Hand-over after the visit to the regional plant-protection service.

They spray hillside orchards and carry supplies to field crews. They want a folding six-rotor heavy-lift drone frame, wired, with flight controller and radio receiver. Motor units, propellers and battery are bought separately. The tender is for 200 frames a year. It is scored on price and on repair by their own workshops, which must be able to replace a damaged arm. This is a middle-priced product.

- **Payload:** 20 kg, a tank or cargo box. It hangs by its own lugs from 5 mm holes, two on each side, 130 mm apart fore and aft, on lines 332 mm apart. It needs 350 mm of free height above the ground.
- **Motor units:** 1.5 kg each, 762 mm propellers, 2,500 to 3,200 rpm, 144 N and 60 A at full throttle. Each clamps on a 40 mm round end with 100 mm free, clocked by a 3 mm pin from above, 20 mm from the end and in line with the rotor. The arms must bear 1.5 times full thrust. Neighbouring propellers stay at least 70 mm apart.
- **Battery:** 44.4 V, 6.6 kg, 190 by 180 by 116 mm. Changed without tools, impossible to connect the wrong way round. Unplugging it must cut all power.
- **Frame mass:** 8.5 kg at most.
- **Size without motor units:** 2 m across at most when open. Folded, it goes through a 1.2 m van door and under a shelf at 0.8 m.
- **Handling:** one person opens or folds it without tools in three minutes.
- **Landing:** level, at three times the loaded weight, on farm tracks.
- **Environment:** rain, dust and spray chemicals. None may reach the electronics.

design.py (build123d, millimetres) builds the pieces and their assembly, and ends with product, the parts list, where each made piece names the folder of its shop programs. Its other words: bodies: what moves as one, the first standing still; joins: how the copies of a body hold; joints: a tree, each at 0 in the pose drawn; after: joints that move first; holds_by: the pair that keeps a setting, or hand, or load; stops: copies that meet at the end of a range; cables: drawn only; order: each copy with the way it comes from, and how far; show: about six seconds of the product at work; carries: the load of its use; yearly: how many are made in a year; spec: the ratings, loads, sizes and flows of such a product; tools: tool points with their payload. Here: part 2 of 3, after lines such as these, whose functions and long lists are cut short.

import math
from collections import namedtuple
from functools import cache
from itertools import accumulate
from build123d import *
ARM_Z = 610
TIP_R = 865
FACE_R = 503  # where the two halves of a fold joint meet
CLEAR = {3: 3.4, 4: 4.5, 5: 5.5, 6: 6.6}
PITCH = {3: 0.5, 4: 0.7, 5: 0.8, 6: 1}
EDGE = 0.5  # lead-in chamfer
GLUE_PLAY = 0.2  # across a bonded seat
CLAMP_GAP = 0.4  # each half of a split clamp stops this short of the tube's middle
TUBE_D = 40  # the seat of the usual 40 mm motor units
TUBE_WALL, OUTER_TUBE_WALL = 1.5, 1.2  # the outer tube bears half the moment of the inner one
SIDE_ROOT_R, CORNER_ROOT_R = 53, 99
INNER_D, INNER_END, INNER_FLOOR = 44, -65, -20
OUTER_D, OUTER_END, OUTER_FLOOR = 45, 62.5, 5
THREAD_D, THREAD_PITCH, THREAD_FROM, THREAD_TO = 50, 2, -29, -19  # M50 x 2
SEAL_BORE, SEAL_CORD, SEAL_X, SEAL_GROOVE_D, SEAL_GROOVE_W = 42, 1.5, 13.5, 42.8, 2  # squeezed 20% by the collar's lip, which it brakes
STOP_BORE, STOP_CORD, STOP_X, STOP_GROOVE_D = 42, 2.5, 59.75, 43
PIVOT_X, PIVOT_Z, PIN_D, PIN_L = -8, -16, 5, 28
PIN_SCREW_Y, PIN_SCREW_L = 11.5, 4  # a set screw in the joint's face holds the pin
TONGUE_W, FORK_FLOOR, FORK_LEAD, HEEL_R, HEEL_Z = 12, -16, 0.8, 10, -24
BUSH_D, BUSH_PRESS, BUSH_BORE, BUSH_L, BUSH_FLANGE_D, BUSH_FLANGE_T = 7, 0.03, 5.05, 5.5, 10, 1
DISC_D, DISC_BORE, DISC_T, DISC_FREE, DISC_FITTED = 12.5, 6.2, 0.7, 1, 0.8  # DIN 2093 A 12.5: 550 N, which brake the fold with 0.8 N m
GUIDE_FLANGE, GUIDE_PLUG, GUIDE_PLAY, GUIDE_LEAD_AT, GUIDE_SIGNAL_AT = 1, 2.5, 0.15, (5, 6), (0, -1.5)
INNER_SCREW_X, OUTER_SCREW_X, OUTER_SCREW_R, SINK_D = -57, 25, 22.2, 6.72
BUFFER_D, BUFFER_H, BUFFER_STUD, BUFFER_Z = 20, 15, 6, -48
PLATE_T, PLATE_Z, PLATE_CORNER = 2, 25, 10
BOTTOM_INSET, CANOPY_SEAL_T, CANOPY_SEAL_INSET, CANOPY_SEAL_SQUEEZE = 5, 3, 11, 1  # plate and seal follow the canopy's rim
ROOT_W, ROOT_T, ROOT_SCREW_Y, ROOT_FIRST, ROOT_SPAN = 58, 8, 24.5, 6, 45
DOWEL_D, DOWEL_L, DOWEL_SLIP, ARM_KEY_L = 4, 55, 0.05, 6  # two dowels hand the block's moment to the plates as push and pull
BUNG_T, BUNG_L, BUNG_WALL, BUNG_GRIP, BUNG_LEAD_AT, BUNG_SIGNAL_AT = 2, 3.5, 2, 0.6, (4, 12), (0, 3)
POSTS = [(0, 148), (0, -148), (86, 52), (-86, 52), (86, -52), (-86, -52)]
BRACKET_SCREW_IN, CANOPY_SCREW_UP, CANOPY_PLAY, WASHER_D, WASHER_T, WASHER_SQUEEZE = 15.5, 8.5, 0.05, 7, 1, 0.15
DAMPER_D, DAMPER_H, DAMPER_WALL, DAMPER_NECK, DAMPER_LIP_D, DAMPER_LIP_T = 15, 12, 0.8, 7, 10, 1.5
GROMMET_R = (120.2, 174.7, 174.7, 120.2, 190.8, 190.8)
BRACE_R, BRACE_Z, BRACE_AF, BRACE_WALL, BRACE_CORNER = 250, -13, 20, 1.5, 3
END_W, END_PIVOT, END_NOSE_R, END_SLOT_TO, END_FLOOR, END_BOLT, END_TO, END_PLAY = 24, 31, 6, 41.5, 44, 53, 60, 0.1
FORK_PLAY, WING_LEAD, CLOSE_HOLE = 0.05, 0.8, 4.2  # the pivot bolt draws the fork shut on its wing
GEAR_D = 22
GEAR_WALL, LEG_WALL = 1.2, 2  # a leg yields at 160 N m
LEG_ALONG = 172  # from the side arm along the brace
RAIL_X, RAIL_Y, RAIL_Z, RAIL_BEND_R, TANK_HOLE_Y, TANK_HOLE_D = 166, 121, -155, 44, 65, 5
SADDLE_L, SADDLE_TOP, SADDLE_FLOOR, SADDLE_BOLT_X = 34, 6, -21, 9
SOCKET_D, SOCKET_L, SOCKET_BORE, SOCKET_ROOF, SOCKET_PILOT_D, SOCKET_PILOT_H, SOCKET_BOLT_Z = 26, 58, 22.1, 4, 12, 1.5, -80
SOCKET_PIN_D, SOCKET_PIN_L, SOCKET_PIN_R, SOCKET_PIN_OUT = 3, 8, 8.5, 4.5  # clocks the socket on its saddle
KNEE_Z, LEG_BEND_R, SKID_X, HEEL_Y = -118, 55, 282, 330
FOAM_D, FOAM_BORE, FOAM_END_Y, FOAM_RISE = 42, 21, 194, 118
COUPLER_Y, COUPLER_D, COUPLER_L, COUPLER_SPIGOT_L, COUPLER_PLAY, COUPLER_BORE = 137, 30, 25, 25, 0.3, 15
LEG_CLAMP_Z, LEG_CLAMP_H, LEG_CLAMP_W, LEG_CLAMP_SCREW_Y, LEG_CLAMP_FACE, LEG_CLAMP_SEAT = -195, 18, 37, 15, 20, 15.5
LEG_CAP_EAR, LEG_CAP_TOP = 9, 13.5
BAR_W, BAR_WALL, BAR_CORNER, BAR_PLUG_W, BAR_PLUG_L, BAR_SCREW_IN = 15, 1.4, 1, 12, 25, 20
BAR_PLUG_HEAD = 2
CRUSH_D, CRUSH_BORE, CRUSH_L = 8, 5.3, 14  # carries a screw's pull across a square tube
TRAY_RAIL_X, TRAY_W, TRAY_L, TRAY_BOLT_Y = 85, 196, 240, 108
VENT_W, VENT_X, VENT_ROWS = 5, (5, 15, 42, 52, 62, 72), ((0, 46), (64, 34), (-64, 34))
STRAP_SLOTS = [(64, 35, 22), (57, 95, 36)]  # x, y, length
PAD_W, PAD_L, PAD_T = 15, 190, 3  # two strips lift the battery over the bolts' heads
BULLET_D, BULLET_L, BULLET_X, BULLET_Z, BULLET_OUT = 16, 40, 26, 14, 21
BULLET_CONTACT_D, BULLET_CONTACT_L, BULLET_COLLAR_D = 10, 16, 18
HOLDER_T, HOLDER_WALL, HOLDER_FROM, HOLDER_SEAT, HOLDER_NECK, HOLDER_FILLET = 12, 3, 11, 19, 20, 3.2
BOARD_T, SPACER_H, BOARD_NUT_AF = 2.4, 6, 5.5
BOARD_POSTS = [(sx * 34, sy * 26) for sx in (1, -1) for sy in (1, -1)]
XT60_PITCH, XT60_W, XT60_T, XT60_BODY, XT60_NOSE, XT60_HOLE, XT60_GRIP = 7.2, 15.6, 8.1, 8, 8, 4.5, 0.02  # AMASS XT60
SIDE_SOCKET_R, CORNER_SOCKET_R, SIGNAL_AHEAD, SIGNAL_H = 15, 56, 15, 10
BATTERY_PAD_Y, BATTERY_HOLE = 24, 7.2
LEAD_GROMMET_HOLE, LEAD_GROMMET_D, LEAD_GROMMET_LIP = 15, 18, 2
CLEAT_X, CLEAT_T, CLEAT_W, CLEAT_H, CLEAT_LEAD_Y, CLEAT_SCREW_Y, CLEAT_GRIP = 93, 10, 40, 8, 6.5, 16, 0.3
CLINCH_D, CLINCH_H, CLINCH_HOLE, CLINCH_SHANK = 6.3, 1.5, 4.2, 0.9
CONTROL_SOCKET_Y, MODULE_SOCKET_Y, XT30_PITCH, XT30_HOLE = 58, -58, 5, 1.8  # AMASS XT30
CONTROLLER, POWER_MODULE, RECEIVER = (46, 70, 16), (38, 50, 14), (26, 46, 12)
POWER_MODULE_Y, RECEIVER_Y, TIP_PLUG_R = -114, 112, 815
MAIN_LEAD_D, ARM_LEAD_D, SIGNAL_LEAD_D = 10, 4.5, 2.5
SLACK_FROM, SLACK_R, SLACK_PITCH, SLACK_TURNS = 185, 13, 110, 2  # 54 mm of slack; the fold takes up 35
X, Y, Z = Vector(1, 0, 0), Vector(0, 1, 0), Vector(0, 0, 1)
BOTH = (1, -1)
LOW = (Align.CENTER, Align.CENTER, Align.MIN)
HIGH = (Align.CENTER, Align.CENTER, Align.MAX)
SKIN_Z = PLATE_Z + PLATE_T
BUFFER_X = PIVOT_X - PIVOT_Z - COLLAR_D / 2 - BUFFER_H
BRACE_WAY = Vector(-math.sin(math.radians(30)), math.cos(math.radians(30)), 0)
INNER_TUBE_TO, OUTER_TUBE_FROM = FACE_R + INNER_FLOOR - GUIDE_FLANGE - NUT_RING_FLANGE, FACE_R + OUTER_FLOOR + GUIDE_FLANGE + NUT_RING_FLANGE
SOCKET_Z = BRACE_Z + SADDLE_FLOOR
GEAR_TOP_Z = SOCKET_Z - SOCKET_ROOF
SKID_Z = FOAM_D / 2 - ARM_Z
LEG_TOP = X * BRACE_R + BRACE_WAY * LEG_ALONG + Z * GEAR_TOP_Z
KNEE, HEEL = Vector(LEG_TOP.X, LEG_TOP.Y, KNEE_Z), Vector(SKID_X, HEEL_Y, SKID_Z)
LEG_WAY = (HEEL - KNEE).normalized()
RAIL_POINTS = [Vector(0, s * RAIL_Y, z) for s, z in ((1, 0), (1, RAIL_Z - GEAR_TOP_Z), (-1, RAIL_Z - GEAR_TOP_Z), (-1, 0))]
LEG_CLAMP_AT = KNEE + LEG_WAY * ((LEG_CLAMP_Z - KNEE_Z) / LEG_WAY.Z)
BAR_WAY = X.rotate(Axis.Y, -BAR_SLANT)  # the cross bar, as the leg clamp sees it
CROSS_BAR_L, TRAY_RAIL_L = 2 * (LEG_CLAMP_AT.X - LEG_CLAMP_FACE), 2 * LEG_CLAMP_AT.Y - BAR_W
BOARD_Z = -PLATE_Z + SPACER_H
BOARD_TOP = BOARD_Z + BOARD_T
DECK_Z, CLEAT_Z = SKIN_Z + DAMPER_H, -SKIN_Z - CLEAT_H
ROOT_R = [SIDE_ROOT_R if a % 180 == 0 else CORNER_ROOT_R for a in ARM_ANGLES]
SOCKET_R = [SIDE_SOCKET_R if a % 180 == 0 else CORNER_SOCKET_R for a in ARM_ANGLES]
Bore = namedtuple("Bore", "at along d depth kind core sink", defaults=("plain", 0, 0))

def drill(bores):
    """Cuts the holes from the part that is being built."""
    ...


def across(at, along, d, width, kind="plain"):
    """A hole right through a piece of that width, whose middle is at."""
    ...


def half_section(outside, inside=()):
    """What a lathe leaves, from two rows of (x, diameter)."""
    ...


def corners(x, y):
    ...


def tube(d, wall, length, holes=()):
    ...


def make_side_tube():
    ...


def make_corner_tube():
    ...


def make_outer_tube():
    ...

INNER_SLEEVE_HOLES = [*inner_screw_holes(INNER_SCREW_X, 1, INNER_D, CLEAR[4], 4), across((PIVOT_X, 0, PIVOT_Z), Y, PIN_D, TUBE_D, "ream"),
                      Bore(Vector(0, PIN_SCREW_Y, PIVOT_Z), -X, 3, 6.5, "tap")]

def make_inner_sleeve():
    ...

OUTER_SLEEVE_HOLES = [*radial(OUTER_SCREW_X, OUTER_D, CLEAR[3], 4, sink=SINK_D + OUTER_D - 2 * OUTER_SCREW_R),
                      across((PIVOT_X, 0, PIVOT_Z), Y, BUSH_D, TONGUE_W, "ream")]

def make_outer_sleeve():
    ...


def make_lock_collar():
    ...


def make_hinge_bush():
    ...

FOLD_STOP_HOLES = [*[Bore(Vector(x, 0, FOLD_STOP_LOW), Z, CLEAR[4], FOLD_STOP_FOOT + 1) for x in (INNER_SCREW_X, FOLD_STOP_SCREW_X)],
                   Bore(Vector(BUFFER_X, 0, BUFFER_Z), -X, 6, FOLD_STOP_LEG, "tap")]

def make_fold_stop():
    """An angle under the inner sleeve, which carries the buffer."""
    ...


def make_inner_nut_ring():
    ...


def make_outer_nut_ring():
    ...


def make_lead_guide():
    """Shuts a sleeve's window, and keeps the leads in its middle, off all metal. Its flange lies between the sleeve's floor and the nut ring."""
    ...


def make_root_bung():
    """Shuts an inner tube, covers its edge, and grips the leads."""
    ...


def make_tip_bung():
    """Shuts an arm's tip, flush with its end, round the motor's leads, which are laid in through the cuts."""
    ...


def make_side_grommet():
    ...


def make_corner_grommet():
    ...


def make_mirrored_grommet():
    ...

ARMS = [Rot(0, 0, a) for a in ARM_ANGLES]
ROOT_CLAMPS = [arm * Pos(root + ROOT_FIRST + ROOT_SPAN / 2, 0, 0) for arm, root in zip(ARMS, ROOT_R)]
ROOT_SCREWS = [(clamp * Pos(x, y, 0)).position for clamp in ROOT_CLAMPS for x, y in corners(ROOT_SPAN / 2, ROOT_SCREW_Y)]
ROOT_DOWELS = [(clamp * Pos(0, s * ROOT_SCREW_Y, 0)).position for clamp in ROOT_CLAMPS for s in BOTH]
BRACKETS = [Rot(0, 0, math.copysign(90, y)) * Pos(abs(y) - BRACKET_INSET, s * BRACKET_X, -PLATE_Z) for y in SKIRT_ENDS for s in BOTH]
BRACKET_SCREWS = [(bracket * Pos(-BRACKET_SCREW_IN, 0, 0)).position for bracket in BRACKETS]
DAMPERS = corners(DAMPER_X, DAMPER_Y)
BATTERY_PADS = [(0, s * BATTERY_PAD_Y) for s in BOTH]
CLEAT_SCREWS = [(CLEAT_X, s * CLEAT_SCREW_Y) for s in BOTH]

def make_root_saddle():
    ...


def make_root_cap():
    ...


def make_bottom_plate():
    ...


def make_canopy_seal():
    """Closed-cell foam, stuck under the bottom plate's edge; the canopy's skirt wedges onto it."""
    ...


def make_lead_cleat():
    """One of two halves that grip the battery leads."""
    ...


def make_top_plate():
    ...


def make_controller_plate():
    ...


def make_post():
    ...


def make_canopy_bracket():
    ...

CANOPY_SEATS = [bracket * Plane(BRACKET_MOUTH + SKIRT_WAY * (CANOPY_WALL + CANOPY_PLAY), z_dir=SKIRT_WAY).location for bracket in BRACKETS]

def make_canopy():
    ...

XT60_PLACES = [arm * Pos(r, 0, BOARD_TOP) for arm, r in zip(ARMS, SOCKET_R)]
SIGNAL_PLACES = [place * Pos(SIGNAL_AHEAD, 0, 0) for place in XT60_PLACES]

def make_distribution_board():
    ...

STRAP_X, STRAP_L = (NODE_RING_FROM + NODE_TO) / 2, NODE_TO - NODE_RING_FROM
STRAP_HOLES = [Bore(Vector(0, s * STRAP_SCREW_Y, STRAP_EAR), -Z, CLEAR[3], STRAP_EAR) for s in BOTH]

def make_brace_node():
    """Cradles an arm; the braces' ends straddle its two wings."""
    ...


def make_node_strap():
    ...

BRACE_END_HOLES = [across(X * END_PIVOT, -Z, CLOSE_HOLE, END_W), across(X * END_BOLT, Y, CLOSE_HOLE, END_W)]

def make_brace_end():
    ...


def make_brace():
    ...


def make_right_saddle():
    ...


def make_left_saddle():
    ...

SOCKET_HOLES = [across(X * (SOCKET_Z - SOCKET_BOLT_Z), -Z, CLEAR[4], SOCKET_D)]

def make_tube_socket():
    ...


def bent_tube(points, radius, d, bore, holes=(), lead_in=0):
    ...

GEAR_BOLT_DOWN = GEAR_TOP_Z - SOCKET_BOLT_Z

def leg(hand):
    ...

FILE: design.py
def make_right_leg():
    return leg(1)


def make_left_leg():
    return leg(-1)


RAIL_HOLES = [*[across((0, s * RAIL_Y, -GEAR_BOLT_DOWN), X, CLEAR[4], GEAR_D) for s in BOTH],
              *[across((0, s * TANK_HOLE_Y, RAIL_Z - GEAR_TOP_Z), -Z, TANK_HOLE_D, GEAR_D) for s in BOTH]]


def make_side_rail():
    return bent_tube(RAIL_POINTS, RAIL_BEND_R, GEAR_D, GEAR_D - 2 * GEAR_WALL, RAIL_HOLES, EDGE)


FOAM_POINTS = [X * (HEEL_Y - FOAM_END_Y), Vector(), Vector(LEG_WAY.Y, math.hypot(LEG_WAY.X, LEG_WAY.Z), 0) * FOAM_RISE]


def make_foam_foot():
    return bent_tube(FOAM_POINTS, LEG_BEND_R, FOAM_D, FOAM_BORE)


SKID_L = 2 * COUPLER_Y - COUPLER_L


def make_skid():
    return tube(GEAR_D, GEAR_WALL, SKID_L)


COUPLER_END = COUPLER_L / 2 + COUPLER_SPIGOT_L


def coupler_half(wall):
    """From the collar to the end of the spigot for a tube of that wall."""
    d = GEAR_D - 2 * wall - COUPLER_PLAY
    return [(COUPLER_L / 2 - 2 * EDGE, COUPLER_D), (COUPLER_L / 2, COUPLER_D - 4 * EDGE), (COUPLER_L / 2, d), (COUPLER_END - EDGE, d), (COUPLER_END, d - 2 * EDGE)]


COUPLER_OUTSIDE = [*[(-x, d) for x, d in coupler_half(GEAR_WALL)[::-1]], *coupler_half(LEG_WALL)]


def make_skid_coupler():
    with BuildPart() as part:
        revolve(half_section(COUPLER_OUTSIDE, [(-COUPLER_END, COUPLER_BORE), (COUPLER_END, COUPLER_BORE)]), Axis.X)
    return part.part


LEG_CLAMP_HOLES = [Bore(Vector(0, s * LEG_CLAMP_SCREW_Y, 0), X, 3, LEG_CLAMP_FACE, "tap") for s in BOTH]
LEG_CAP_HOLES = [Bore(Vector(-LEG_CAP_EAR, s * LEG_CLAMP_SCREW_Y, 0), X, CLEAR[3], LEG_CAP_EAR) for s in BOTH]
LEG_CLAMP_SINK_D, LEG_CAP_FILLET = 10, 3.2


def leg_clamp_plan():
    with BuildSketch(mode=Mode.PRIVATE) as plan:
        half = [(CLAMP_GAP, LEG_CLAMP_W / 2), (LEG_CAP_EAR, LEG_CLAMP_W / 2), (LEG_CLAMP_FACE + 3, BAR_W / 2 + 1)]
        Polygon(*[(x, -y) for x, y in half], *half[::-1], align=None)
        Circle(GEAR_D / 2, mode=Mode.SUBTRACT)
    return plan.sketch


def make_leg_clamp():
    """Z is the leg's axis; the cross bar is screwed to the slanted face."""
    with BuildPart() as part:
        extrude(leg_clamp_plan(), LEG_CLAMP_H / 2, both=True)
        split(bisect_by=Plane(BAR_WAY * LEG_CLAMP_FACE, z_dir=BAR_WAY), keep=Keep.BOTTOM)
        drill([Bore(Vector(), BAR_WAY, LEG_CLAMP_SINK_D, LEG_CLAMP_SEAT), Bore(Vector(), BAR_WAY, CLEAR[5], LEG_CLAMP_FACE + 1), *LEG_CLAMP_HOLES])
    return part.part


def make_leg_cap():
    with BuildPart() as part:
        with BuildSketch() as plan:
            half = [(-CLAMP_GAP, LEG_CLAMP_W / 2), (-LEG_CAP_EAR, LEG_CLAMP_W / 2), (-LEG_CAP_EAR, GEAR_D / 2), (-LEG_CAP_TOP, GEAR_D / 4)]
            Polygon(*half, *[(x, -y) for x, y in half[::-1]], align=None)
            fillet([v for v in plan.vertices() if abs(v.Y) < LEG_CLAMP_SCREW_Y], LEG_CAP_FILLET)
            Circle(GEAR_D / 2, mode=Mode.SUBTRACT)
        extrude(amount=LEG_CLAMP_H / 2, both=True)
        drill(LEG_CAP_HOLES)
    return part.part


def plug_holes(length):
    return [Bore(Vector(s * (length / 2 - BAR_SCREW_IN), BAR_W / 2, 0), -Y, CLEAR[4], 4) for s in BOTH]


CRUSH_HOLES = [Bore(Vector(s * TRAY_RAIL_X, BAR_W / 2, 0), -Y, CRUSH_D + 0.2, 4) for s in BOTH]
CROSS_BAR_HOLES = [*plug_holes(CROSS_BAR_L), *[across(X * (s * TRAY_RAIL_X), -Y, CLEAR[5], BAR_W) for s in BOTH], *CRUSH_HOLES]
TRAY_CRUSH_HOLES = [Bore(Vector(s * TRAY_BOLT_Y, 0, -BAR_W / 2), Z, CRUSH_D + 0.2, 4) for s in BOTH]
TRAY_RAIL_HOLES = [*plug_holes(TRAY_RAIL_L), *[across(X * (s * TRAY_BOLT_Y), -Z, CLEAR[4], BAR_W) for s in BOTH], *TRAY_CRUSH_HOLES]
BAR_PLUG_HOLES = [Bore(Vector(), -X, 5, 11, "tap", 14), across(X * -BAR_SCREW_IN, -Y, 4, BAR_PLUG_W, "tap")]


def square_bar(length, holes):
    with BuildPart() as part:
        with BuildSketch(Plane.YZ):
            RectangleRounded(BAR_W, BAR_W, BAR_CORNER)
            Rectangle(BAR_W - 2 * BAR_WALL, BAR_W - 2 * BAR_WALL, mode=Mode.SUBTRACT)
        extrude(amount=length / 2 - BAR_PLUG_HEAD, both=True)
        drill(holes)
    return part.part


def make_cross_bar():
    return square_bar(CROSS_BAR_L, CROSS_BAR_HOLES)


def make_tray_rail():
    return square_bar(TRAY_RAIL_L, TRAY_RAIL_HOLES)


def make_bar_plug():
    with BuildPart() as part:
        for width, length in ((BAR_W, BAR_PLUG_HEAD), (BAR_PLUG_W, BAR_PLUG_L)):
            with BuildSketch(Plane.YZ):
                RectangleRounded(width, width, BAR_CORNER)
            extrude(amount=-length)
        chamfer(part.faces().sort_by(Axis.X)[0].edges(), EDGE)
        drill(BAR_PLUG_HOLES)
    return part.part


TRAY_BOLTS = corners(TRAY_RAIL_X, TRAY_BOLT_Y)


def make_tray():
    with BuildPart() as part:
        with BuildSketch():
            RectangleRounded(TRAY_W, TRAY_L, PLATE_CORNER)
            for y, length in VENT_ROWS:
                with Locations(*[(s * x, y) for x in VENT_X for s in BOTH]):
                    SlotOverall(length, VENT_W, rotation=90, mode=Mode.SUBTRACT)
            for x, y, length in STRAP_SLOTS:
                with Locations(*corners(x, y)):
                    SlotOverall(length, VENT_W - 1, mode=Mode.SUBTRACT)
            with Locations(*TRAY_BOLTS):
                Circle(CLEAR[4] / 2, mode=Mode.SUBTRACT)
        extrude(amount=PLATE_T)
    return part.part


HOLDER_H = 2 * BULLET_Z + BULLET_D + 2 * HOLDER_WALL
HOLDER_HOLES = [Bore(X * (BULLET_X + BULLET_D / 2 + HOLDER_WALL), -X, d, BULLET_X + BULLET_D / 2 + HOLDER_WALL - to)
                for d, to in ((8, HOLDER_SEAT), (CLEAR[4], HOLDER_FROM))]


def make_plug_holder():
    """Z is the axis of the socket that it is bolted to."""
    with BuildPart() as part:
        with BuildSketch(Plane.XZ) as section:
            with Locations((BULLET_X, 0)):
                SlotOverall(HOLDER_H, BULLET_D + 2 * HOLDER_WALL, rotation=90)
                Rectangle(BULLET_X - HOLDER_FROM, HOLDER_NECK, align=(Align.MAX, Align.CENTER))
            fillet([v for v in section.vertices() if abs(abs(v.Y) - HOLDER_NECK / 2) < 0.01 and HOLDER_FROM < v.X < BULLET_X], HOLDER_FILLET)
            with Locations(*[(BULLET_X, s * BULLET_Z) for s in BOTH]):
                Circle((BULLET_D + GLUE_PLAY) / 2, mode=Mode.SUBTRACT)
        extrude(amount=HOLDER_T / 2, both=True)
        chamfer([edge for hole in part.faces().sort_by(Axis.Y)[-1].inner_wires() for edge in hole.edges()], EDGE)
        drill([across((0, 0, 0), Z, SOCKET_D, HOLDER_H), *HOLDER_HOLES])
    return part.part


# ---------------------------------------------------------------- bought parts
def screw(d, length, head, key):
    """head: rows of (z, diameter) from the shank to the top."""
    with BuildPart() as part:
        with BuildSketch(Plane.XZ):
            tip = PITCH[d] * 0.7
            Polygon((0, -length), (d / 2 - tip, -length), (d / 2, tip - length), *[(dia / 2, z) for z, dia in head], (0, head[-1][0]), align=None)
        revolve(axis=Axis.Z)
        with BuildSketch(Plane.XY.offset(head[-1][0])):
            RegularPolygon(key / 2, 6, major_radius=False)
        extrude(amount=-0.4 * d, mode=Mode.SUBTRACT)
    return part.part


@cache
def cap_screw(d, length):  # ISO 4762
    head, key = {3: (5.5, 2.5), 4: (7, 3), 6: (10, 5)}[d]
    return screw(d, length, [(0, d), (0, head), (0.9 * d, head), (d, 0.9 * head)], key)


@cache
def button_screw(d, length):  # ISO 7380
    high, head = 0.55 * d, 1.9 * d
    return screw(d, length, [(0, d), (0, head), (0.15 * high, head), (0.4 * high, 0.9 * head), (high, 0.43 * head)], {3: 2, 4: 2.5, 5: 3}[d])


def set_screw(d, length):  # ISO 4026
    return screw(d, length, [(0, d)], d / 2)


def sunk_screw(d, length):  # ISO 10642
    return screw(d, length, [((d - SINK_D) / 2, d), (0, SINK_D)], 2)


@cache
def lock_nut():  # ISO 10511 M4
    with BuildPart() as part:
        with BuildSketch():
            RegularPolygon(3.5, 6, major_radius=False)
        extrude(amount=3.2)
        Cylinder(3.3, 5, align=LOW)
        Cylinder(2, 5, align=LOW, mode=Mode.SUBTRACT)
    return part.part


def dowel(d, length):  # ISO 2338
    with BuildPart() as part:
        Cylinder(d / 2, length, align=LOW)
        chamfer(part.edges().filter_by(GeomType.CIRCLE), d / 10)
    return part.part


def make_disc_spring():
    """As fitted: its inner edge bears on a bush's flange, its outer edge on the fork."""
    with BuildPart() as part:
        revolve(half_section([(DISC_FITTED - DISC_T, DISC_D), (DISC_FITTED, DISC_D)], [(0, DISC_BORE), (DISC_T, DISC_BORE)]), Axis.X)
    return part.part


def make_fold_buffer():
    with BuildPart() as part:
        Cylinder(BUFFER_D / 2, BUFFER_H, align=LOW)
        fillet(part.faces().sort_by(Axis.Z)[-1].edges(), 1)
        Cylinder(3, BUFFER_STUD, align=HIGH)
    return part.part


def o_ring(bore, cord):
    with BuildPart() as part:
        Torus((bore + cord) / 2, cord / 2)
    return part.part


def make_damper():
    """A hollow ball, whose two necks are buttoned into the plates."""
    with BuildPart() as part:
        with BuildSketch(Plane.XZ):
            with BuildLine():
                lip, neck, end = DAMPER_LIP_D / 2, DAMPER_NECK / 2, -PLATE_T - DAMPER_LIP_T
                rows = [(lip, 0), (neck, 0), (neck, -PLATE_T), (lip, -PLATE_T), (neck, end), (neck - 1, end), (neck - 1, DAMPER_WALL), (lip - EDGE, DAMPER_WALL)]
                Polyline(*rows)
                Polyline(*[(r, DAMPER_H - z) for r, z in rows])
                for (r, z), belly in ((rows[0], DAMPER_D / 2), (rows[-1], DAMPER_D / 2 - DAMPER_WALL)):
                    ThreePointArc((r, z), (belly, DAMPER_H / 2), (r, DAMPER_H - z))
            make_face()
        revolve(axis=Axis.Z)
    return part.part


def spacer(d, bore, height):
    with BuildPart() as part:
        with BuildSketch():
            Circle(d / 2)
            Circle(bore / 2, mode=Mode.SUBTRACT)
        extrude(amount=height)
    return part.part


def board_nut():  # ISO 10511 M3
    with BuildPart() as part:
        with BuildSketch():
            RegularPolygon(BOARD_NUT_AF / 2, 6, major_radius=False)
        extrude(amount=2.4)
        Cylinder(2.6, 4, align=LOW)
        Cylinder(1.5, 4, align=LOW, mode=Mode.SUBTRACT)
    return part.part


def make_lead_grommet():
    with BuildPart() as part:
        side = [(PLATE_T / 2, LEAD_GROMMET_HOLE), (PLATE_T / 2, LEAD_GROMMET_D), (PLATE_T / 2 + LEAD_GROMMET_LIP, LEAD_GROMMET_D - 2 * LEAD_GROMMET_LIP)]
        revolve(half_section([*[(-x, d) for x, d in side[::-1]], *side], [(s * side[-1][0], MAIN_LEAD_D) for s in (-1, 1)]), Axis.X)
    return part.part


def make_clinch_nut():
    with BuildPart() as part:
        Cylinder(CLINCH_D / 2, CLINCH_H, align=LOW)
        Cylinder(CLINCH_HOLE / 2, CLINCH_SHANK, align=HIGH)
        drill([Bore(Z * CLINCH_H, -Z, 3, CLINCH_H + CLINCH_SHANK)])
    return part.part


def xt60_outline(inset, z):
    """Two corners are cut off, so that it goes in one way only."""
    with BuildSketch(Plane.XY.offset(z), mode=Mode.PRIVATE) as plan:
        Rectangle(XT60_T - 2 * inset, XT60_W - 2 * inset)
        chamfer(plan.vertices().group_by(Axis.Y)[0], 2.5 - 0.6 * inset)
    return plan.sketch


def make_motor_socket():
    with BuildPart() as part:
        extrude(xt60_outline(0, 0), XT60_BODY)
        extrude(xt60_outline(1, XT60_BODY), XT60_NOSE)
        with Locations(*[(0, s * XT60_PITCH / 2) for s in BOTH]):
            Cylinder(XT60_HOLE / 2 - 0.1, BOARD_T + 1, align=HIGH)
    return part.part


def make_motor_plug():
    with BuildPart() as part:
        extrude(xt60_outline(0, 0), XT60_NOSE + XT60_BODY)
        extrude(xt60_outline(1 + XT60_GRIP, 0), XT60_NOSE, mode=Mode.SUBTRACT)
    return part.part


def make_tip_socket():
    with BuildPart() as part:
        extrude(xt60_outline(0, 0), XT60_BODY)
        extrude(xt60_outline(1, XT60_BODY), XT60_NOSE)
        with Locations((-XT60_T / 2, 0, 0)):  # the signal contacts
            Box(3, 8, XT60_BODY, align=(Align.MAX, Align.CENTER, Align.MIN))
    return part.part


def block(width, depth, height, corner):
    with BuildPart() as part:
        Box(width, depth, height, align=LOW)
        fillet(part.edges().filter_by(Axis.Z), corner)
        chamfer(part.faces().sort_by(Axis.Z)[-1].edges(), corner / 3)
    return part.part


def bullet(pin):
    """Plus is a socket and minus a shrouded pin, so that a battery fits one way round only."""
    with BuildPart() as part:
        Cylinder(BULLET_D / 2, BULLET_L, align=LOW)
        Cylinder(BULLET_COLLAR_D / 2, BULLET_L - BULLET_OUT - HOLDER_T / 2, align=LOW)
        chamfer([face.edge() for face in part.faces().sort_by(Axis.Z)[::len(part.faces()) - 1]], EDGE)
        drill([Bore(Z * BULLET_L, -Z, BULLET_CONTACT_D + 3.5 * pin, BULLET_CONTACT_L)])
        if pin:
            with Locations((0, 0, BULLET_L - BULLET_CONTACT_L)):
                Cylinder(BULLET_CONTACT_D / 2, BULLET_CONTACT_L - 2, align=LOW)
    return part.part


# ---------------------------------------------------------------- places, counted from the middle of the arms' plane
def facing(at, way):
    """A place whose z points that way."""
    return Plane(at, z_dir=way).location


def heads(place, bores, lift=0):
    """Screws in the mouths of those holes."""
    return [place * facing(Vector(b.at) - b.along * lift, -b.along) for b in bores]


def tails(place, bores):
    """Nuts at the far ends of those holes."""
    return [place * facing(Vector(b.at) + b.along * b.depth, b.along) for b in bores]


def on_top(points, z):
    return [Pos(*tuple(p)[:2], z) for p in points]


def beneath(points, z):
    return [Pos(*tuple(p)[:2], z) * Rot(180, 0, 0) for p in points]


def at_corner(p, sx, sy):
    return Vector(sx * p.X, sy * p.Y, p.Z)


HUB = Pos(0, 0, ARM_Z)
TO_X = Rot(0, 90, 0)
QUADRANTS = [(1, 1), (-1, -1), (-1, 1), (1, -1)]  # the first two take the right-handed pieces
HALVES = [Rot(0, 0, 0), Rot(0, 0, 180)]
FACES = [arm * Pos(FACE_R, 0, 0) for arm in ARMS]
SIDE_ARMS, CORNER_ARMS, MIRRORED_ARMS = (0, 3), (1, 2, 4, 5), (1, 4)
INWARD = Rot(0, 0, 180)
NODES = [arm * Pos(BRACE_R, 0, 0) for arm in ARMS]
BRACES = [Plane(Vector(sx * BRACE_R, 0, BRACE_Z), x_dir=at_corner(BRACE_WAY, sx, sy), z_dir=Z).location for sx, sy in QUADRANTS]
BRACE_ENDS = [end for brace in BRACES for end in (brace, brace * Pos(BRACE_R, 0, 0) * Rot(0, 0, 180))]
SADDLES = [brace * Pos(LEG_ALONG, 0, 0) for brace in BRACES]
SOCKETS = [Plane(Vector(sx * x, sy * y, SOCKET_Z), x_dir=-Z, z_dir=X * sx).location
           for sx, sy in QUADRANTS for x, y in ((LEG_TOP.X, LEG_TOP.Y), (RAIL_X, RAIL_Y))]
HOLDER = Pos(RAIL_X, -RAIL_Y, SOCKET_BOLT_Z)
LEGS = [Pos(at_corner(LEG_TOP, sx, sy)) * Rot(0, 0, 0 if sy > 0 else 180) for sx, sy in QUADRANTS]
FEET = [Plane(at_corner(HEEL, sx, sy), x_dir=Y * -sy, z_dir=(Y * -sy).cross(-at_corner(LEG_WAY, sx, sy))).location for sx, sy in QUADRANTS]
COUPLERS = [Pos(sx * SKID_X, sy * COUPLER_Y, SKID_Z) * Rot(0, 0, 90 * sy) for sx, sy in QUADRANTS]
LEG_CLAMPS = [Plane(at_corner(LEG_CLAMP_AT, sx, sy), x_dir=at_corner(LEG_WAY * LEG_WAY.X - X, sx, sy), z_dir=-at_corner(LEG_WAY, sx, sy)).location
              for sx, sy in QUADRANTS]
CROSS_BARS = [half * Pos(0, LEG_CLAMP_AT.Y, LEG_CLAMP_Z) for half in HALVES]
TRAY_RAILS = [half * Pos(TRAY_RAIL_X, 0, LEG_CLAMP_Z) * Rot(0, 0, -90) for half in HALVES]
BARS = [*[(bar, CROSS_BAR_L) for bar in CROSS_BARS], *[(bar, TRAY_RAIL_L) for bar in TRAY_RAILS]]
BAR_PLUGS = [bar * half * Pos(length / 2, 0, 0) for bar, length in BARS for half in HALVES]
TRAY_Z = LEG_CLAMP_Z + BAR_W / 2
BULLETS = [HOLDER * facing((BULLET_X, BULLET_L - BULLET_OUT, s * BULLET_Z), -Y) for s in BOTH]
TIP_SOCKET_Z = XT60_T / 2 - math.sqrt((TUBE_D / 2 - OUTER_TUBE_WALL) ** 2 - (XT60_W / 2) ** 2)


def outward(place, sx):
    """1 if the place's y points away from the middle of the frame."""
    return 1 if place.y_axis.direction.X * sx > 0 else -1


def side_bolts(place, x, sx):
    """Head and nut of a bolt across a brace, the head outside."""
    bore = [across(X * x, Y * -outward(place, sx), CLOSE_HOLE, END_W)]
    return heads(place, bore)[0], tails(place, bore)[0]


# The fasteners of each kind, in the order of their copies
CANOPY_SCREWS = [seat * Pos(0, 0, WASHER_T * (1 - WASHER_SQUEEZE)) for seat in CANOPY_SEATS]
INNER_SCREWS = [p for face in FACES for p in heads(face, INNER_SLEEVE_HOLES[:2] + INNER_SLEEVE_HOLES[3:4])]
FOLD_STOP_SCREWS = [p for face in FACES for p in heads(face, FOLD_STOP_HOLES[:2])]
GUIDES = [p for face in FACES for p in (face * Pos(INNER_FLOOR, 0, 0) * INWARD, face * Pos(OUTER_FLOOR, 0, 0))]
OUTER_SCREWS = [p for face in FACES for p in heads(face, OUTER_SLEEVE_HOLES[:4], OUTER_SCREW_R - OUTER_D / 2)]
BUSHES = [face * Pos(PIVOT_X, s * TONGUE_W / 2, PIVOT_Z) * Rot(0, 0, -90 * s) for face in FACES for s in BOTH]
PINS = [face * facing((PIVOT_X, -PIN_L / 2, PIVOT_Z), Y) for face in FACES]
PIN_SCREWS = [face * facing((PIVOT_X + PIN_D / 2 + PIN_SCREW_L, PIN_SCREW_Y, PIVOT_Z), X) for face in FACES]
PIVOT_BOLTS = [(heads(end, BRACE_END_HOLES[:1])[0], tails(end, BRACE_END_HOLES[:1])[0]) for end in BRACE_ENDS]
END_BOLTS = [side_bolts(end, END_BOLT, QUADRANTS[n // 2][0]) for n, end in enumerate(BRACE_ENDS)]
CHEEK_BOLTS = [side_bolts(saddle, s * SADDLE_BOLT_X, sx) for saddle, (sx, _) in zip(SADDLES, QUADRANTS) for s in BOTH]
SOCKET_BOLTS = [(heads(socket, SOCKET_HOLES)[0], tails(socket, SOCKET_HOLES)[0]) for socket in SOCKETS]
LEG_CAP_SCREWS = [p for clamp in LEG_CLAMPS for p in heads(clamp, LEG_CAP_HOLES)]
BAR_END_SCREWS = [clamp * facing(BAR_WAY * LEG_CLAMP_SEAT, -BAR_WAY) for clamp in LEG_CLAMPS]
PLUG_SCREWS = [p for bar, length in BARS for p in heads(bar, plug_holes(length))]
CRUSH_SLEEVES = [p for bar in CROSS_BARS for p in heads(bar, CRUSH_HOLES, BAR_WALL - BAR_W)]
RAIL_SCREWS = [sleeve * Pos(0, 0, CRUSH_L) for sleeve in CRUSH_SLEEVES]


def copies(piece, places):
    return [HUB * place * piece for place in places]


if __name__ == "__main__":
    assembly = Compound(children=[
        HUB * Pos(0, 0, -SKIN_Z) * make_bottom_plate(),  # Bottom plate-1
        HUB * Pos(0, 0, PLATE_Z) * make_top_plate(),  # Top plate-1
        HUB * make_canopy(),  # Canopy-1
        *copies(make_root_saddle(), [clamp * Rot(180, 0, 0) for clamp in ROOT_CLAMPS]),  # Root saddle
        *copies(make_root_cap(), ROOT_CLAMPS),  # Root cap
        *copies(dowel(DOWEL_D, DOWEL_L), on_top(ROOT_DOWELS, -DOWEL_L / 2)),  # Root dowel
        *copies(dowel(DOWEL_D, ARM_KEY_L), [clamp * Pos(-ROOT_SPAN / 2, 0, TUBE_WALL - TUBE_D / 2 - ARM_KEY_L) for clamp in ROOT_CLAMPS]),  # Arm key
        *copies(cap_screw(4, 40), beneath(ROOT_SCREWS, -SKIN_Z)),  # Root screw
        *copies(button_screw(4, 10), on_top(ROOT_SCREWS, SKIN_Z)),  # Top plate screw
        HUB * Pos(0, 0, -SKIN_Z - CANOPY_SEAL_T) * make_canopy_seal(),  # Canopy seal-1
        *copies(make_post(), [p * TO_X for p in on_top(POSTS, 0)]),  # Post
        *copies(button_screw(3, 8), beneath(POSTS, -SKIN_Z) + on_top(POSTS, SKIN_Z)),  # Post screw
        *copies(make_canopy_bracket(), BRACKETS),  # Canopy bracket
        *copies(button_screw(3, 8), beneath(BRACKET_SCREWS, -SKIN_Z)),  # Bracket screw
        *copies(spacer(WASHER_D, 3, WASHER_T), CANOPY_SEATS),  # Canopy washer
        *copies(button_screw(3, 8), CANOPY_SCREWS),  # Canopy screw

        *copies(make_side_tube(), [ARMS[k] * Pos(SIDE_ROOT_R, 0, 0) for k in SIDE_ARMS]),  # Side tube
        *copies(make_corner_tube(), [ARMS[k] * Pos(CORNER_ROOT_R, 0, 0) for k in CORNER_ARMS]),  # Corner tube
        *copies(make_side_grommet(), [ARMS[k] * Pos(GROMMET_R[k], 0, 0) for k in SIDE_ARMS]),  # Side grommet
        *copies(make_corner_grommet(), [ARMS[k] * Pos(GROMMET_R[k], 0, 0) for k in CORNER_ARMS if k not in MIRRORED_ARMS]),  # Corner grommet
        *copies(make_mirrored_grommet(), [ARMS[k] * Pos(GROMMET_R[k], 0, 0) for k in MIRRORED_ARMS]),  # Mirrored grommet
        *copies(make_root_bung(), [arm * Pos(root, 0, 0) for arm, root in zip(ARMS, ROOT_R)]),  # Root bung
        *copies(make_inner_sleeve(), FACES),  # Inner sleeve
        *copies(make_inner_nut_ring(), [arm * Pos(INNER_TUBE_TO, 0, 0) * INWARD for arm in ARMS]),  # Inner nut ring
        *copies(button_screw(4, 8), INNER_SCREWS),  # Inner sleeve screw
        *copies(make_lead_guide(), GUIDES),  # Lead guide
        *copies(make_fold_stop(), FACES),  # Fold stop
        *copies(cap_screw(4, 18), FOLD_STOP_SCREWS),  # Fold stop screw
        *copies(make_fold_buffer(), [face * Pos(BUFFER_X, 0, BUFFER_Z) * TO_X for face in FACES]),  # Fold buffer
        *copies(dowel(PIN_D, PIN_L), PINS),  # Hinge pin
        *copies(set_screw(3, PIN_SCREW_L), PIN_SCREWS),  # Pin screw
        *copies(make_hinge_bush(), BUSHES),  # Hinge bush
        *copies(make_disc_spring(), [bush * Pos(-BUSH_FLANGE_T, 0, 0) * INWARD for bush in BUSHES]),  # Disc spring
        *copies(make_outer_sleeve(), FACES),  # Outer sleeve
        *copies(o_ring(SEAL_BORE, SEAL_CORD), [face * Pos(SEAL_X, 0, 0) * TO_X for face in FACES]),  # Joint seal
        *copies(o_ring(STOP_BORE, STOP_CORD), [face * Pos(STOP_X, 0, 0) * TO_X for face in FACES]),  # Stop ring
        *copies(make_lock_collar(), FACES),  # Lock collar
        *copies(make_outer_tube(), [arm * Pos(OUTER_TUBE_FROM, 0, 0) for arm in ARMS]),  # Outer tube
        *copies(make_outer_nut_ring(), [arm * Pos(OUTER_TUBE_FROM, 0, 0) for arm in ARMS]),  # Outer nut ring
        *copies(make_tip_bung(), [arm * Pos(TIP_R, 0, 0) for arm in ARMS]),  # Tip bung
        *copies(sunk_screw(3, 8), OUTER_SCREWS),  # Outer sleeve screw

        *copies(make_brace_node(), NODES),  # Brace node
        *copies(make_node_strap(), [node * Pos(STRAP_X, 0, 0) for node in NODES]),  # Node strap
        *copies(cap_screw(3, 12), [p for node in NODES for p in heads(node * Pos(STRAP_X, 0, 0), STRAP_HOLES)]),  # Strap screw
        *copies(make_brace_end(), BRACE_ENDS),  # Brace end
        *copies(make_brace(), BRACES),  # Brace
        *copies(button_screw(4, 30), [head for head, _ in PIVOT_BOLTS + END_BOLTS + CHEEK_BOLTS]),  # Brace bolt
        *copies(lock_nut(), [nut for _, nut in PIVOT_BOLTS + END_BOLTS + CHEEK_BOLTS]),  # Brace nut
        *copies(make_right_saddle(), SADDLES[:2]),  # Right saddle
        *copies(make_left_saddle(), SADDLES[2:]),  # Left saddle
        *copies(make_tube_socket(), SOCKETS),  # Tube socket
        *copies(dowel(SOCKET_PIN_D, SOCKET_PIN_L), [socket * facing((-SOCKET_PIN_OUT, 0, SOCKET_PIN_R), X) for socket in SOCKETS]),  # Socket pin
        *copies(cap_screw(6, 14), [socket * facing(X * SOCKET_ROOF, X) for socket in SOCKETS]),  # Socket screw
        *copies(button_screw(4, 35), [head for head, _ in SOCKET_BOLTS[:-1]]),  # Socket bolt
        *copies(cap_screw(4, 40), [HOLDER * facing(X * HOLDER_SEAT, X)]),  # Holder bolt
        *copies(lock_nut(), [nut for _, nut in SOCKET_BOLTS]),  # Socket nut

        *copies(make_side_rail(), [half * Pos(RAIL_X, 0, GEAR_TOP_Z) for half in HALVES]),  # Side rail
        *copies(make_right_leg(), LEGS[:2]),  # Right leg
        *copies(make_left_leg(), LEGS[2:]),  # Left leg
        *copies(make_foam_foot(), FEET),  # Foam foot
        *copies(make_skid_coupler(), COUPLERS),  # Skid coupler
        *copies(make_skid(), [half * Pos(SKID_X, -SKID_L / 2, SKID_Z) * Rot(0, 0, 90) for half in HALVES]),  # Skid
        *copies(make_leg_clamp(), LEG_CLAMPS),  # Leg clamp
        *copies(make_leg_cap(), LEG_CLAMPS),  # Leg cap
        *copies(cap_screw(3, 16), LEG_CAP_SCREWS),  # Leg cap screw
        *copies(button_screw(5, 12), BAR_END_SCREWS),  # Bar end screw
        *copies(make_cross_bar(), CROSS_BARS),  # Cross bar
        *copies(make_tray_rail(), TRAY_RAILS),  # Tray rail
        *copies(make_bar_plug(), BAR_PLUGS),  # Bar plug
        *copies(button_screw(4, 12), PLUG_SCREWS),  # Plug screw
        *copies(spacer(CRUSH_D, CRUSH_BORE, CRUSH_L), CRUSH_SLEEVES + beneath(TRAY_BOLTS, TRAY_Z - BAR_WALL)),  # Crush sleeve
        *copies(button_screw(5, 25), RAIL_SCREWS),  # Rail screw
        HUB * Pos(0, 0, TRAY_Z) * make_tray(),  # Tray-1
        *copies(button_screw(4, 25), on_top(TRAY_BOLTS, TRAY_Z + PLATE_T)),  # Tray bolt
        *copies(lock_nut(), beneath(TRAY_BOLTS, TRAY_Z - BAR_WALL - CRUSH_L)),  # Tray nut
        *copies(block(PAD_W, PAD_L, PAD_T, 1.5), on_top([(s * TRAY_RAIL_X, 0) for s in BOTH], TRAY_Z + PLATE_T)),  # Battery pad

        HUB * HOLDER * make_plug_holder(),  # Plug holder-1
        HUB * BULLETS[0] * bullet(pin=False),  # Plus plug-1
        HUB * BULLETS[1] * bullet(pin=True),  # Minus plug-1
        *copies(make_lead_grommet(), [p * TO_X for p in on_top(BATTERY_PADS, -PLATE_Z - PLATE_T / 2)]),  # Lead grommet
        *copies(make_lead_cleat(), [Pos(CLEAT_X, 0, CLEAT_Z) * Rot(a, 0, 0) for a in (0, 180)]),  # Lead cleat
        *copies(make_clinch_nut(), on_top(CLEAT_SCREWS, -PLATE_Z)),  # Cleat nut
        *copies(button_screw(3, 20), beneath(CLEAT_SCREWS, CLEAT_Z - CLEAT_H)),  # Cleat screw
        HUB * Pos(0, 0, BOARD_Z) * make_distribution_board(),  # Distribution board-1
        *copies(spacer(7, 3.2, SPACER_H), on_top(BOARD_POSTS, -PLATE_Z)),  # Board spacer
        *copies(button_screw(3, 16), on_top(BOARD_POSTS, BOARD_TOP)),  # Board screw
        *copies(board_nut(), beneath(BOARD_POSTS, -SKIN_Z)),  # Board nut

        *copies(make_motor_socket(), XT60_PLACES),  # Motor socket
        *copies(make_motor_plug(), [place * Pos(0, 0, XT60_BODY) for place in XT60_PLACES]),  # Motor plug
        *copies(block(5.8, 10, SIGNAL_H, 0.6), SIGNAL_PLACES),  # Signal connector
        HUB * Pos(0, CONTROL_SOCKET_Y, BOARD_TOP) * block(22.5, 5.8, SIGNAL_H, 0.6),  # Controller connector-1
        HUB * Pos(0, MODULE_SOCKET_Y, BOARD_TOP) * block(10.2, 5.2, 2 * XT60_BODY, 1.5),  # Module connector-1
        *copies(make_tip_socket(), [arm * Pos(TIP_PLUG_R, 0, TIP_SOCKET_Z) * TO_X for arm in ARMS]),  # Tip socket
        *copies(make_damper(), on_top(DAMPERS, SKIN_Z)),  # Damper
        HUB * Pos(0, 0, DECK_Z) * make_controller_plate(),  # Controller plate-1
        HUB * Pos(0, 0, DECK_Z + PLATE_T) * block(*CONTROLLER, 4),  # Flight controller-1
        HUB * Pos(0, POWER_MODULE_Y, SKIN_Z) * block(*POWER_MODULE, 3),  # Power module-1
        HUB * Pos(0, RECEIVER_Y, SKIN_Z) * block(*RECEIVER, 3),  # Receiver-1
    ])


# ---------------------------------------------------------------- the product
def spot(place, at=(0, 0, 0)):
    """A point of that place, in the frame of the product."""
    return [round(v, 3) for v in (HUB * place * Pos(at)).position]


def way(place, direction=Z):
    return [round(v, 6) for v in (place * Pos(direction)).position - place.position]


def named(piece, numbers):
    return [f"{piece}-{n + 1}" for n in (range(numbers) if isinstance(numbers, int) else numbers)]


def put(names, direction=None, travel=30):
    names = [names] if isinstance(names, str) else names
    return {"put": names, "from": list(direction), "travel": travel} if direction else {"put": names}


def driven(piece, places, numbers, travel=30):
    """Each of these copies comes in along its own axis."""
    return [put(f"{piece}-{n + 1}", way(places[n]), travel) for n in numbers]


def group(name, steps, direction, travel):
    return [{"group": name, "steps": steps}, put("@" + name, direction, travel)]


def of_arm(k, side, corner):
    return f"{side}-{SIDE_ARMS.index(k) + 1}" if k in SIDE_ARMS else f"{corner}-{CORNER_ARMS.index(k) + 1}"


def arm_grommet(k):
    return f"{('Side', 'Mirrored', 'Corner')[k % 3]} grommet-{k // 3 + 1}"


def handed(q, piece):
    return f"{'Right' if q < 2 else 'Left'} {piece}-{q % 2 + 1}"


def arm_steps(k):
    """Each arm is built aside, laid on its key, and clamped before the next."""
    n, out, back, left, right = k + 1, *(way(ARMS[k], v) for v in (X, -X, Y, -Y))
    two, three, four = (range(count * k, count * n) for count in (2, 3, 4))
    knuckle = [put(f"Outer sleeve-{n}"), *[put(f"{piece}-{i + 1}", side) for piece in ("Hinge bush", "Disc spring") for i, side in zip(two, (left, right))],
               put(f"Joint seal-{n}", out, 70)]
    arm = [
        put(f"Inner sleeve-{n}"),
        put(f"Pin screw-{n}", out, 10),  # it is started here, and tightened on the pin with the joint folded
        *group(f"knuckle {n}", knuckle, out, 30),
        put(f"Hinge pin-{n}", left, 45),
        put(f"Lock collar-{n}", out, 100),
        put(f"Stop ring-{n}", out, 15),
        put(f"Lead guide-{2 * n - 1}", back, 55), put(f"Lead guide-{2 * n}", out, 65),
        # A nut ring is clocked by two screws through the tube until its epoxy has set
        *group(f"outer tube {n}", [put(f"Outer tube-{n}"), put(f"Outer nut ring-{n}", back, 30)], out, 65),
        *driven("Outer sleeve screw", OUTER_SCREWS, four, 15),
        *group(f"inner tube {n}", [put(of_arm(k, "Side tube", "Corner tube")), put(f"Inner nut ring-{n}", out, 50)], back, 55),
        *driven("Inner sleeve screw", INNER_SCREWS, three, 15),
        *group(f"fold stop {n}", [put(f"Fold stop-{n}"), put(f"Fold buffer-{n}", out, 10)], -Z, 10),
        put(named("Fold stop screw", two), -Z, 45),
        put(arm_grommet(k), back, 120), put(f"Root bung-{n}", back, 10),
        put(f"Tip socket-{n}", out, 60), put(f"Tip bung-{n}", out, 15)]
    return [*group(f"root saddle {n}", [put(f"Root saddle-{n}"), put([*named("Root dowel", two), f"Arm key-{n}"], Z, 60)], Z, 10),
            *group(f"arm {n}", arm, Z, 70), put(f"Root cap-{n}", Z, 35), put(named("Root screw", four), -Z, 45)]


BRACE_BOLTS = PIVOT_BOLTS + END_BOLTS + CHEEK_BOLTS
CORNER_NODES = (1, 4, 2, 5)  # the arm at the far end of each brace
HOLDER_SOCKET = 7  # its bolt carries the plug holder too


def bolted(bolt, nut, pairs, numbers):
    return [step for n in numbers for step in (put(f"{bolt}-{n + 1}", way(pairs[n][0]), 45), put(f"{nut}-{n + 1}", way(pairs[n][1]), 12))]


def socket_steps(n):
    return [*group(f"socket {n + 1}", [put(f"Tube socket-{n + 1}"), put(f"Socket pin-{n + 1}", Z, 10)], -Z, 10), put(f"Socket screw-{n + 1}", -Z, 75)]


def brace_steps(side):
    """Rail and skid set the braces' angle before the pivots are tightened; the three nodes then find their own places on the diverging arms."""
    steps = [put(f"Brace node-{SIDE_ARMS[side] + 1}")]
    for q in (side, 3 - side):
        along = way(BRACES[q], X)
        steps += [put(f"Brace end-{2 * q + 1}", along), put(f"Brace-{q + 1}", along), put(f"Brace end-{2 * q + 2}", along),
                  put(f"Brace node-{CORNER_NODES[q] + 1}", along),
                  *bolted("Brace bolt", "Brace nut", BRACE_BOLTS, [2 * q, 2 * q + 1, 2 * q + 8, 2 * q + 9]),
                  *group(f"saddle {q + 1}", [put(handed(q, "saddle")), *socket_steps(2 * q), *socket_steps(2 * q + 1)], -Z, 25),
                  *bolted("Brace bolt", "Brace nut", BRACE_BOLTS, [2 * q + 16, 2 * q + 17])]
    sockets = [n for q in (side, 3 - side) for n in (2 * q, 2 * q + 1) if n != HOLDER_SOCKET]
    steps += [put(f"Side rail-{side + 1}", -Z, 70), *skid_steps(side), *bolted("Socket bolt", "Socket nut", SOCKET_BOLTS, sockets)]
    nodes = [SIDE_ARMS[side], CORNER_NODES[side], CORNER_NODES[3 - side]]
    return [*group(f"braces {side + 1}", steps, -Z, 40), put(named("Node strap", nodes), Z),
            put(named("Strap screw", [2 * k + n for k in nodes for n in (0, 1)]), Z)]


def skid_steps(side):
    steps = [put(f"Skid-{side + 1}")]
    for q in (side, 3 - side):
        end = Y * QUADRANTS[q][1]
        steps += [put(f"Skid coupler-{q + 1}", end, 35),
                  *group(f"leg {q + 1}", [put(handed(q, "leg")), {"put": [f"Foam foot-{q + 1}"], "along": handed(q, "leg")}], end, 35)]
    return group(f"skid {side + 1}", steps, -Z, 70)


def bar_steps(b, piece):
    """A square tube with its two plugs."""
    return [put(piece), *[put(f"Bar plug-{n + 1}", way(BAR_PLUGS[n], X), 35) for n in (2 * b, 2 * b + 1)],
            *driven("Plug screw", PLUG_SCREWS, (2 * b, 2 * b + 1), 20)]


def cross_bar_steps(b):
    ends, sy = (b, b + 2), QUADRANTS[b][1]
    steps = [*bar_steps(b, f"Cross bar-{b + 1}"), *[put(f"Leg clamp-{q + 1}", X * QUADRANTS[q][0], 10) for q in ends],
             *driven("Bar end screw", BAR_END_SCREWS, ends)]
    return [*group(f"cross bar {b + 1}", steps, Vector(0, sy * LEG_WAY.Y, LEG_WAY.Z).normalized(), 480),
            *[put(f"Leg cap-{q + 1}", way(LEG_CLAMPS[q], -X), 20) for q in ends],
            *driven("Leg cap screw", LEG_CAP_SCREWS, [2 * q + n for q in ends for n in (0, 1)], 25)]


ORDER = [
    put("Bottom plate-1"),
    put(named("Cleat nut", 2) + named("Lead grommet", 2) + named("Post", 6) + named("Canopy bracket", 4) + named("Board spacer", 4), Z),
    put(named("Post screw", 6) + named("Bracket screw", 4), -Z),
    *[step for k in range(6) for step in arm_steps(k)],
    *group("top plate", [put("Top plate-1"), put(named("Damper", 4), Z)], Z, 30),
    put(named("Top plate screw", 24) + named("Post screw", range(6, 12)), Z), put("Canopy seal-1", -Z),
    # The leads are drawn through the arms and the grommets before the board is screwed down
    *group("board", [put("Distribution board-1"),
                     put(named("Motor socket", 6) + named("Signal connector", 6) + ["Controller connector-1", "Module connector-1"], Z)], Z, 70),
    put(named("Board screw", 4), Z, 70), put(named("Board nut", 4), -Z), put(named("Motor plug", 6), Z, 50),
    put("Lead cleat-1", -Z), put("Lead cleat-2", -Z), put(named("Cleat screw", 2), -Z),
    *brace_steps(0), *brace_steps(1),
    *group("battery plugs", [put("Plug holder-1"), put(["Plus plug-1", "Minus plug-1"], Y, 40)], X, 120),
    put("Holder bolt-1", X, 70), put("Socket nut-8", -X, 12),
    *cross_bar_steps(0), *cross_bar_steps(1),
    *group("tray", [put("Tray-1"), *[step for b in (0, 1) for step in group(f"tray rail {b + 1}", bar_steps(b + 2, f"Tray rail-{b + 1}"), -Z, 20)],
                    put(named("Tray bolt", 4), Z, 35), put(named("Crush sleeve", range(4, 8)), -Z), put(named("Tray nut", 4), -Z),
                    put(named("Battery pad", 2), Z)], -Z, 440),
    *driven("Crush sleeve", CRUSH_SLEEVES, range(4), 20), *driven("Rail screw", RAIL_SCREWS, range(4), 40),
    put(["Controller plate-1", "Power module-1", "Receiver-1"], Z), put("Flight controller-1", Z),
    put("Canopy-1", Z, 110), *driven("Canopy washer", CANOPY_SEATS, range(4), 5), *driven("Canopy screw", CANOPY_SCREWS, range(4), 15)]


def lead(d, colour, *points):
    """points: (body, place, point, direction)."""
    return {"d": d, "finish": colour + " silicone", "through": [[body, spot(place, at), way(place, Vector(to).normalized())] for body, place, at, to in points]}


def s_bend(a, b):
    """Two arcs from a to b, both of which head along x."""
    a, b = Vector(a), Vector(b)
    chord = (b - a).normalized()
    return [(a, X), ((a + b) / 2, chord * (2 * chord.X) - X), (b, X)]


def slack(phase):
    """A lead lies in a loose twist in the inner tube."""
    angles = [phase + 90 * q for q in range(4 * SLACK_TURNS + 1)]
    return [(X * (SLACK_FROM + SLACK_PITCH * (a - phase) / 360) + Y.rotate(Axis.X, a) * SLACK_R,
             X * SLACK_PITCH + Z.rotate(Axis.X, a) * (math.tau * SLACK_R * (phase < a < angles[-1]))) for a in angles]


def arm_lead(k, d, colour, start, bung, phase, guide, end):
    """From the board through the root bung and the joint's two guides to the socket at the tip. It is potted into the outer guide and slides in the inner."""
    root, arm = ROOT_R[k], ARMS[k]
    inner = [start[0], *s_bend(start[1][0], (root - BUNG_T, *bung)), ((root + BUNG_L, *bung), X), *slack(phase),
             ((FACE_R + INNER_END, *guide), X), ((FACE_R + INNER_FLOOR + GUIDE_PLUG, *guide), X)]
    outer = [((FACE_R + OUTER_FLOOR - GUIDE_PLUG, *guide), X), ((FACE_R + OUTER_END, *guide), X), ((TIP_PLUG_R, *end), X)]
    return lead(d, colour, *[("frame", arm, *p) for p in inner], *[(f"arm {k + 1}", arm, *p) for p in outer])


def arm_leads(k):
    r, top, bend, pole = SOCKET_R[k], BOARD_TOP + 2 * XT60_BODY + XT60_NOSE, 3.1 * ARM_LEAD_D, XT60_PITCH / 2
    power = [arm_lead(k, ARM_LEAD_D, colour, [((r, s * pole, top), Z), ((r + bend, s * pole, top + bend), X)], (s * BUNG_LEAD_AT[0], BUNG_LEAD_AT[1]),
                      90 - 120 * s, (s * GUIDE_LEAD_AT[0], GUIDE_LEAD_AT[1]), (s * pole, TIP_SOCKET_Z)) for s, colour in ((1, "red"), (-1, "black"))]
    header, rise = r + SIGNAL_AHEAD, 3.6 * SIGNAL_LEAD_D
    start = [((header, 0, BOARD_TOP + SIGNAL_H), Z), ((header + rise, 0, BOARD_TOP + SIGNAL_H + rise), X)]
    return [*power, arm_lead(k, SIGNAL_LEAD_D, "white", start, BUNG_SIGNAL_AT, 90, GUIDE_SIGNAL_AT, (0, TIP_SOCKET_Z + XT60_T / 2 + 1.5))]


def body_lead(d, colour, *points):
    return lead(d, colour, *[("frame", Pos(), at, to) for at, to in points])


def battery_lead(s, colour):
    """Down through its grommet, 7 mm over a battery of 116 to the cleat, and out under the side arm and the brace to its plug."""
    z, x, y, bend = SOCKET_BOLT_Z + s * BULLET_Z, RAIL_X + BULLET_X, -s * BATTERY_PAD_Y, 3.1 * MAIN_LEAD_D
    top, turn, back = LEAD_GROMMET_LIP - PLATE_Z, 3.5 * MAIN_LEAD_D, BULLET_L - BULLET_OUT - RAIL_Y
    cleat = [(CLEAT_X + n * CLEAT_T / 2, -s * CLEAT_LEAD_Y, CLEAT_Z) for n in (-1, 1)]
    return body_lead(MAIN_LEAD_D, colour, ((0, y, BOARD_Z), -Z), ((0, y, top), -Z), *s_bend((bend, y, top - bend), cleat[0]), *s_bend(cleat[1], (x - 9, 0, z)),
                     ((x - 9 + turn, -turn, z), -Y), ((x + 13, -68, z), (-1, -1, 0)), ((x, back, z), -Y))


CONTROLLER_Z, MODULE_Z, RECEIVER_Z = DECK_Z + PLATE_T + CONTROLLER[2] / 2, SKIN_Z + POWER_MODULE[2] / 2, SKIN_Z + RECEIVER[2] / 2
CONTROLLER_END, MODULE_END, RECEIVER_END = CONTROLLER[1] / 2, POWER_MODULE_Y + POWER_MODULE[1] / 2, RECEIVER_Y - RECEIVER[1] / 2

BLACK, CARBON, RUBBER = "#161618 anodised aluminium", "#303033 paint", "black rubber"
ALLOY, LAMINATE = "aluminium 6061-T6", "aluminium 7075-T6"


def made(name, material=ALLOY, finish=BLACK, **more):
    return {name: {"folder": name.lower().replace(" ", "_"), "material": material, "finish": finish, **more}}


def bought(name, what, finish="stainless steel", **more):
    return {name: {"bought": what, "finish": finish, **more}}


def thread(male, d, pitch, start, end):
    return {"male": male, "d": d, "pitch": pitch, "from": list(start), "to": list(end)}


THREAD_L = THREAD_TO - THREAD_FROM
UNSCREWED = 360 * THREAD_L / THREAD_PITCH
LOCKS, FOLDS = [f"lock {n}" for n in range(1, 7)], [f"fold {n}" for n in range(1, 7)]


def collars(turn, slide):
    return {f"{lock}.{move}": to for lock in LOCKS for move, to in (("turn", turn), ("slide", slide))}


product = {
    "name": "Folding heavy-lift hexacopter frame",
    "yearly": 200,
    "pieces": {
        **made("Bottom plate", LAMINATE, CARBON), **made("Top plate", LAMINATE, CARBON), **made("Controller plate", LAMINATE, CARBON),
        **made("Tray", LAMINATE, CARBON), **made("Canopy", "ABS", "#1c1c1e plastic"), **made("Canopy bracket"),
        **made("Root saddle"), **made("Root cap"), **made("Post", finish="red anodised aluminium"),
        **made("Side tube", LAMINATE, CARBON), **made("Corner tube", LAMINATE, CARBON), **made("Outer tube", LAMINATE, CARBON),
        **made("Side grommet", "rubber EPDM", RUBBER), **made("Corner grommet", "rubber EPDM", RUBBER),
        **made("Mirrored grommet", "rubber EPDM", RUBBER), **made("Root bung", "rubber EPDM", RUBBER),
        **made("Tip bung", "rubber EPDM", RUBBER), **made("Canopy seal", "foam", "#2a2a2c foam"),
        **made("Lead guide", "PA6", "black plastic"), **made("Lead cleat", "PA12", "black plastic"), **made("Fold stop"),
        **made("Inner sleeve", threads=[thread(True, THREAD_D, THREAD_PITCH, X * THREAD_FROM, X * THREAD_TO)]),
        **made("Lock collar", threads=[thread(False, THREAD_D, THREAD_PITCH, X * THREAD_FROM, X * THREAD_TO)]),
        **made("Outer sleeve"), **made("Inner nut ring"), **made("Outer nut ring"), **made("Hinge bush", "phosphor bronze", "bronze"),
        **made("Brace node"), **made("Node strap"), **made("Brace end"), **made("Brace"),
        **made("Right saddle"), **made("Left saddle"), **made("Tube socket"),
        **made("Side rail"), **made("Right leg"), **made("Left leg"), **made("Skid"), **made("Skid coupler"),
        **made("Leg clamp"), **made("Leg cap"), **made("Cross bar"), **made("Tray rail"), **made("Bar plug"),
        **made("Plug holder"), **made("Distribution board", "FR4", "black plastic"),
        # A straight tube, drawn as it lies once pushed round the leg's bend
        **bought("Foam foot", "EVA foam grip tube 42 x 21", "#2a2a2c foam", material="foam", grams=15),
        **bought("Top plate screw", "ISO7380 M4x10"), **bought("Root screw", "ISO4762 M4x40"),
        **bought("Root dowel", f"ISO2338 {DOWEL_D}x{DOWEL_L}"), **bought("Arm key", f"ISO2338 {DOWEL_D}x{ARM_KEY_L}"),
        **bought("Socket pin", f"ISO2338 {SOCKET_PIN_D}x{SOCKET_PIN_L}"), **bought("Fold stop screw", "ISO4762 M4x18"),
        **bought("Disc spring", f"disc spring DIN 2093 A {DISC_D}, {DISC_D} x {DISC_BORE} x {DISC_T}, free height {DISC_FREE}",
                 material="stainless spring steel 301", grams=0.5),
        **bought("Fold buffer", f"rubber buffer {BUFFER_D} x {BUFFER_H}, 70 Shore A, 170 N/mm, stud M6", RUBBER, material="rubber NR", grams=11,
                 threads=[thread(True, 6, 1, (0, 0, 0), Z * -BUFFER_STUD)]),
        **bought("Battery pad", f"self-adhesive EPDM strip {PAD_W} x {PAD_T}", RUBBER, material="rubber EPDM", grams=10),
        **bought("Post screw", "ISO7380 M3x8"), **bought("Bracket screw", "ISO7380 M3x8"),
        **bought("Canopy screw", "ISO7380 M3x8", "blackened steel"),
        **bought("Canopy washer", "EPDM washer 3 x 7 x 1", RUBBER, material="rubber EPDM", grams=0.04),
        **bought("Crush sleeve", "aluminium spacer 8 x 5.3 x 14", "aluminium", material=ALLOY, grams=1.1),
        **bought("Inner sleeve screw", "ISO7380 M4x8"), **bought("Outer sleeve screw", "ISO10642 M3x8"),
        **bought("Hinge pin", f"ISO2338 {PIN_D}x{PIN_L}"), **bought("Pin screw", f"ISO4026 M3x{PIN_SCREW_L}"),
        **bought("Joint seal", f"ORING {SEAL_BORE}x{SEAL_CORD}", RUBBER, material="rubber NBR"),
        **bought("Stop ring", f"ORING {STOP_BORE}x{STOP_CORD}", RUBBER, material="rubber NBR"),
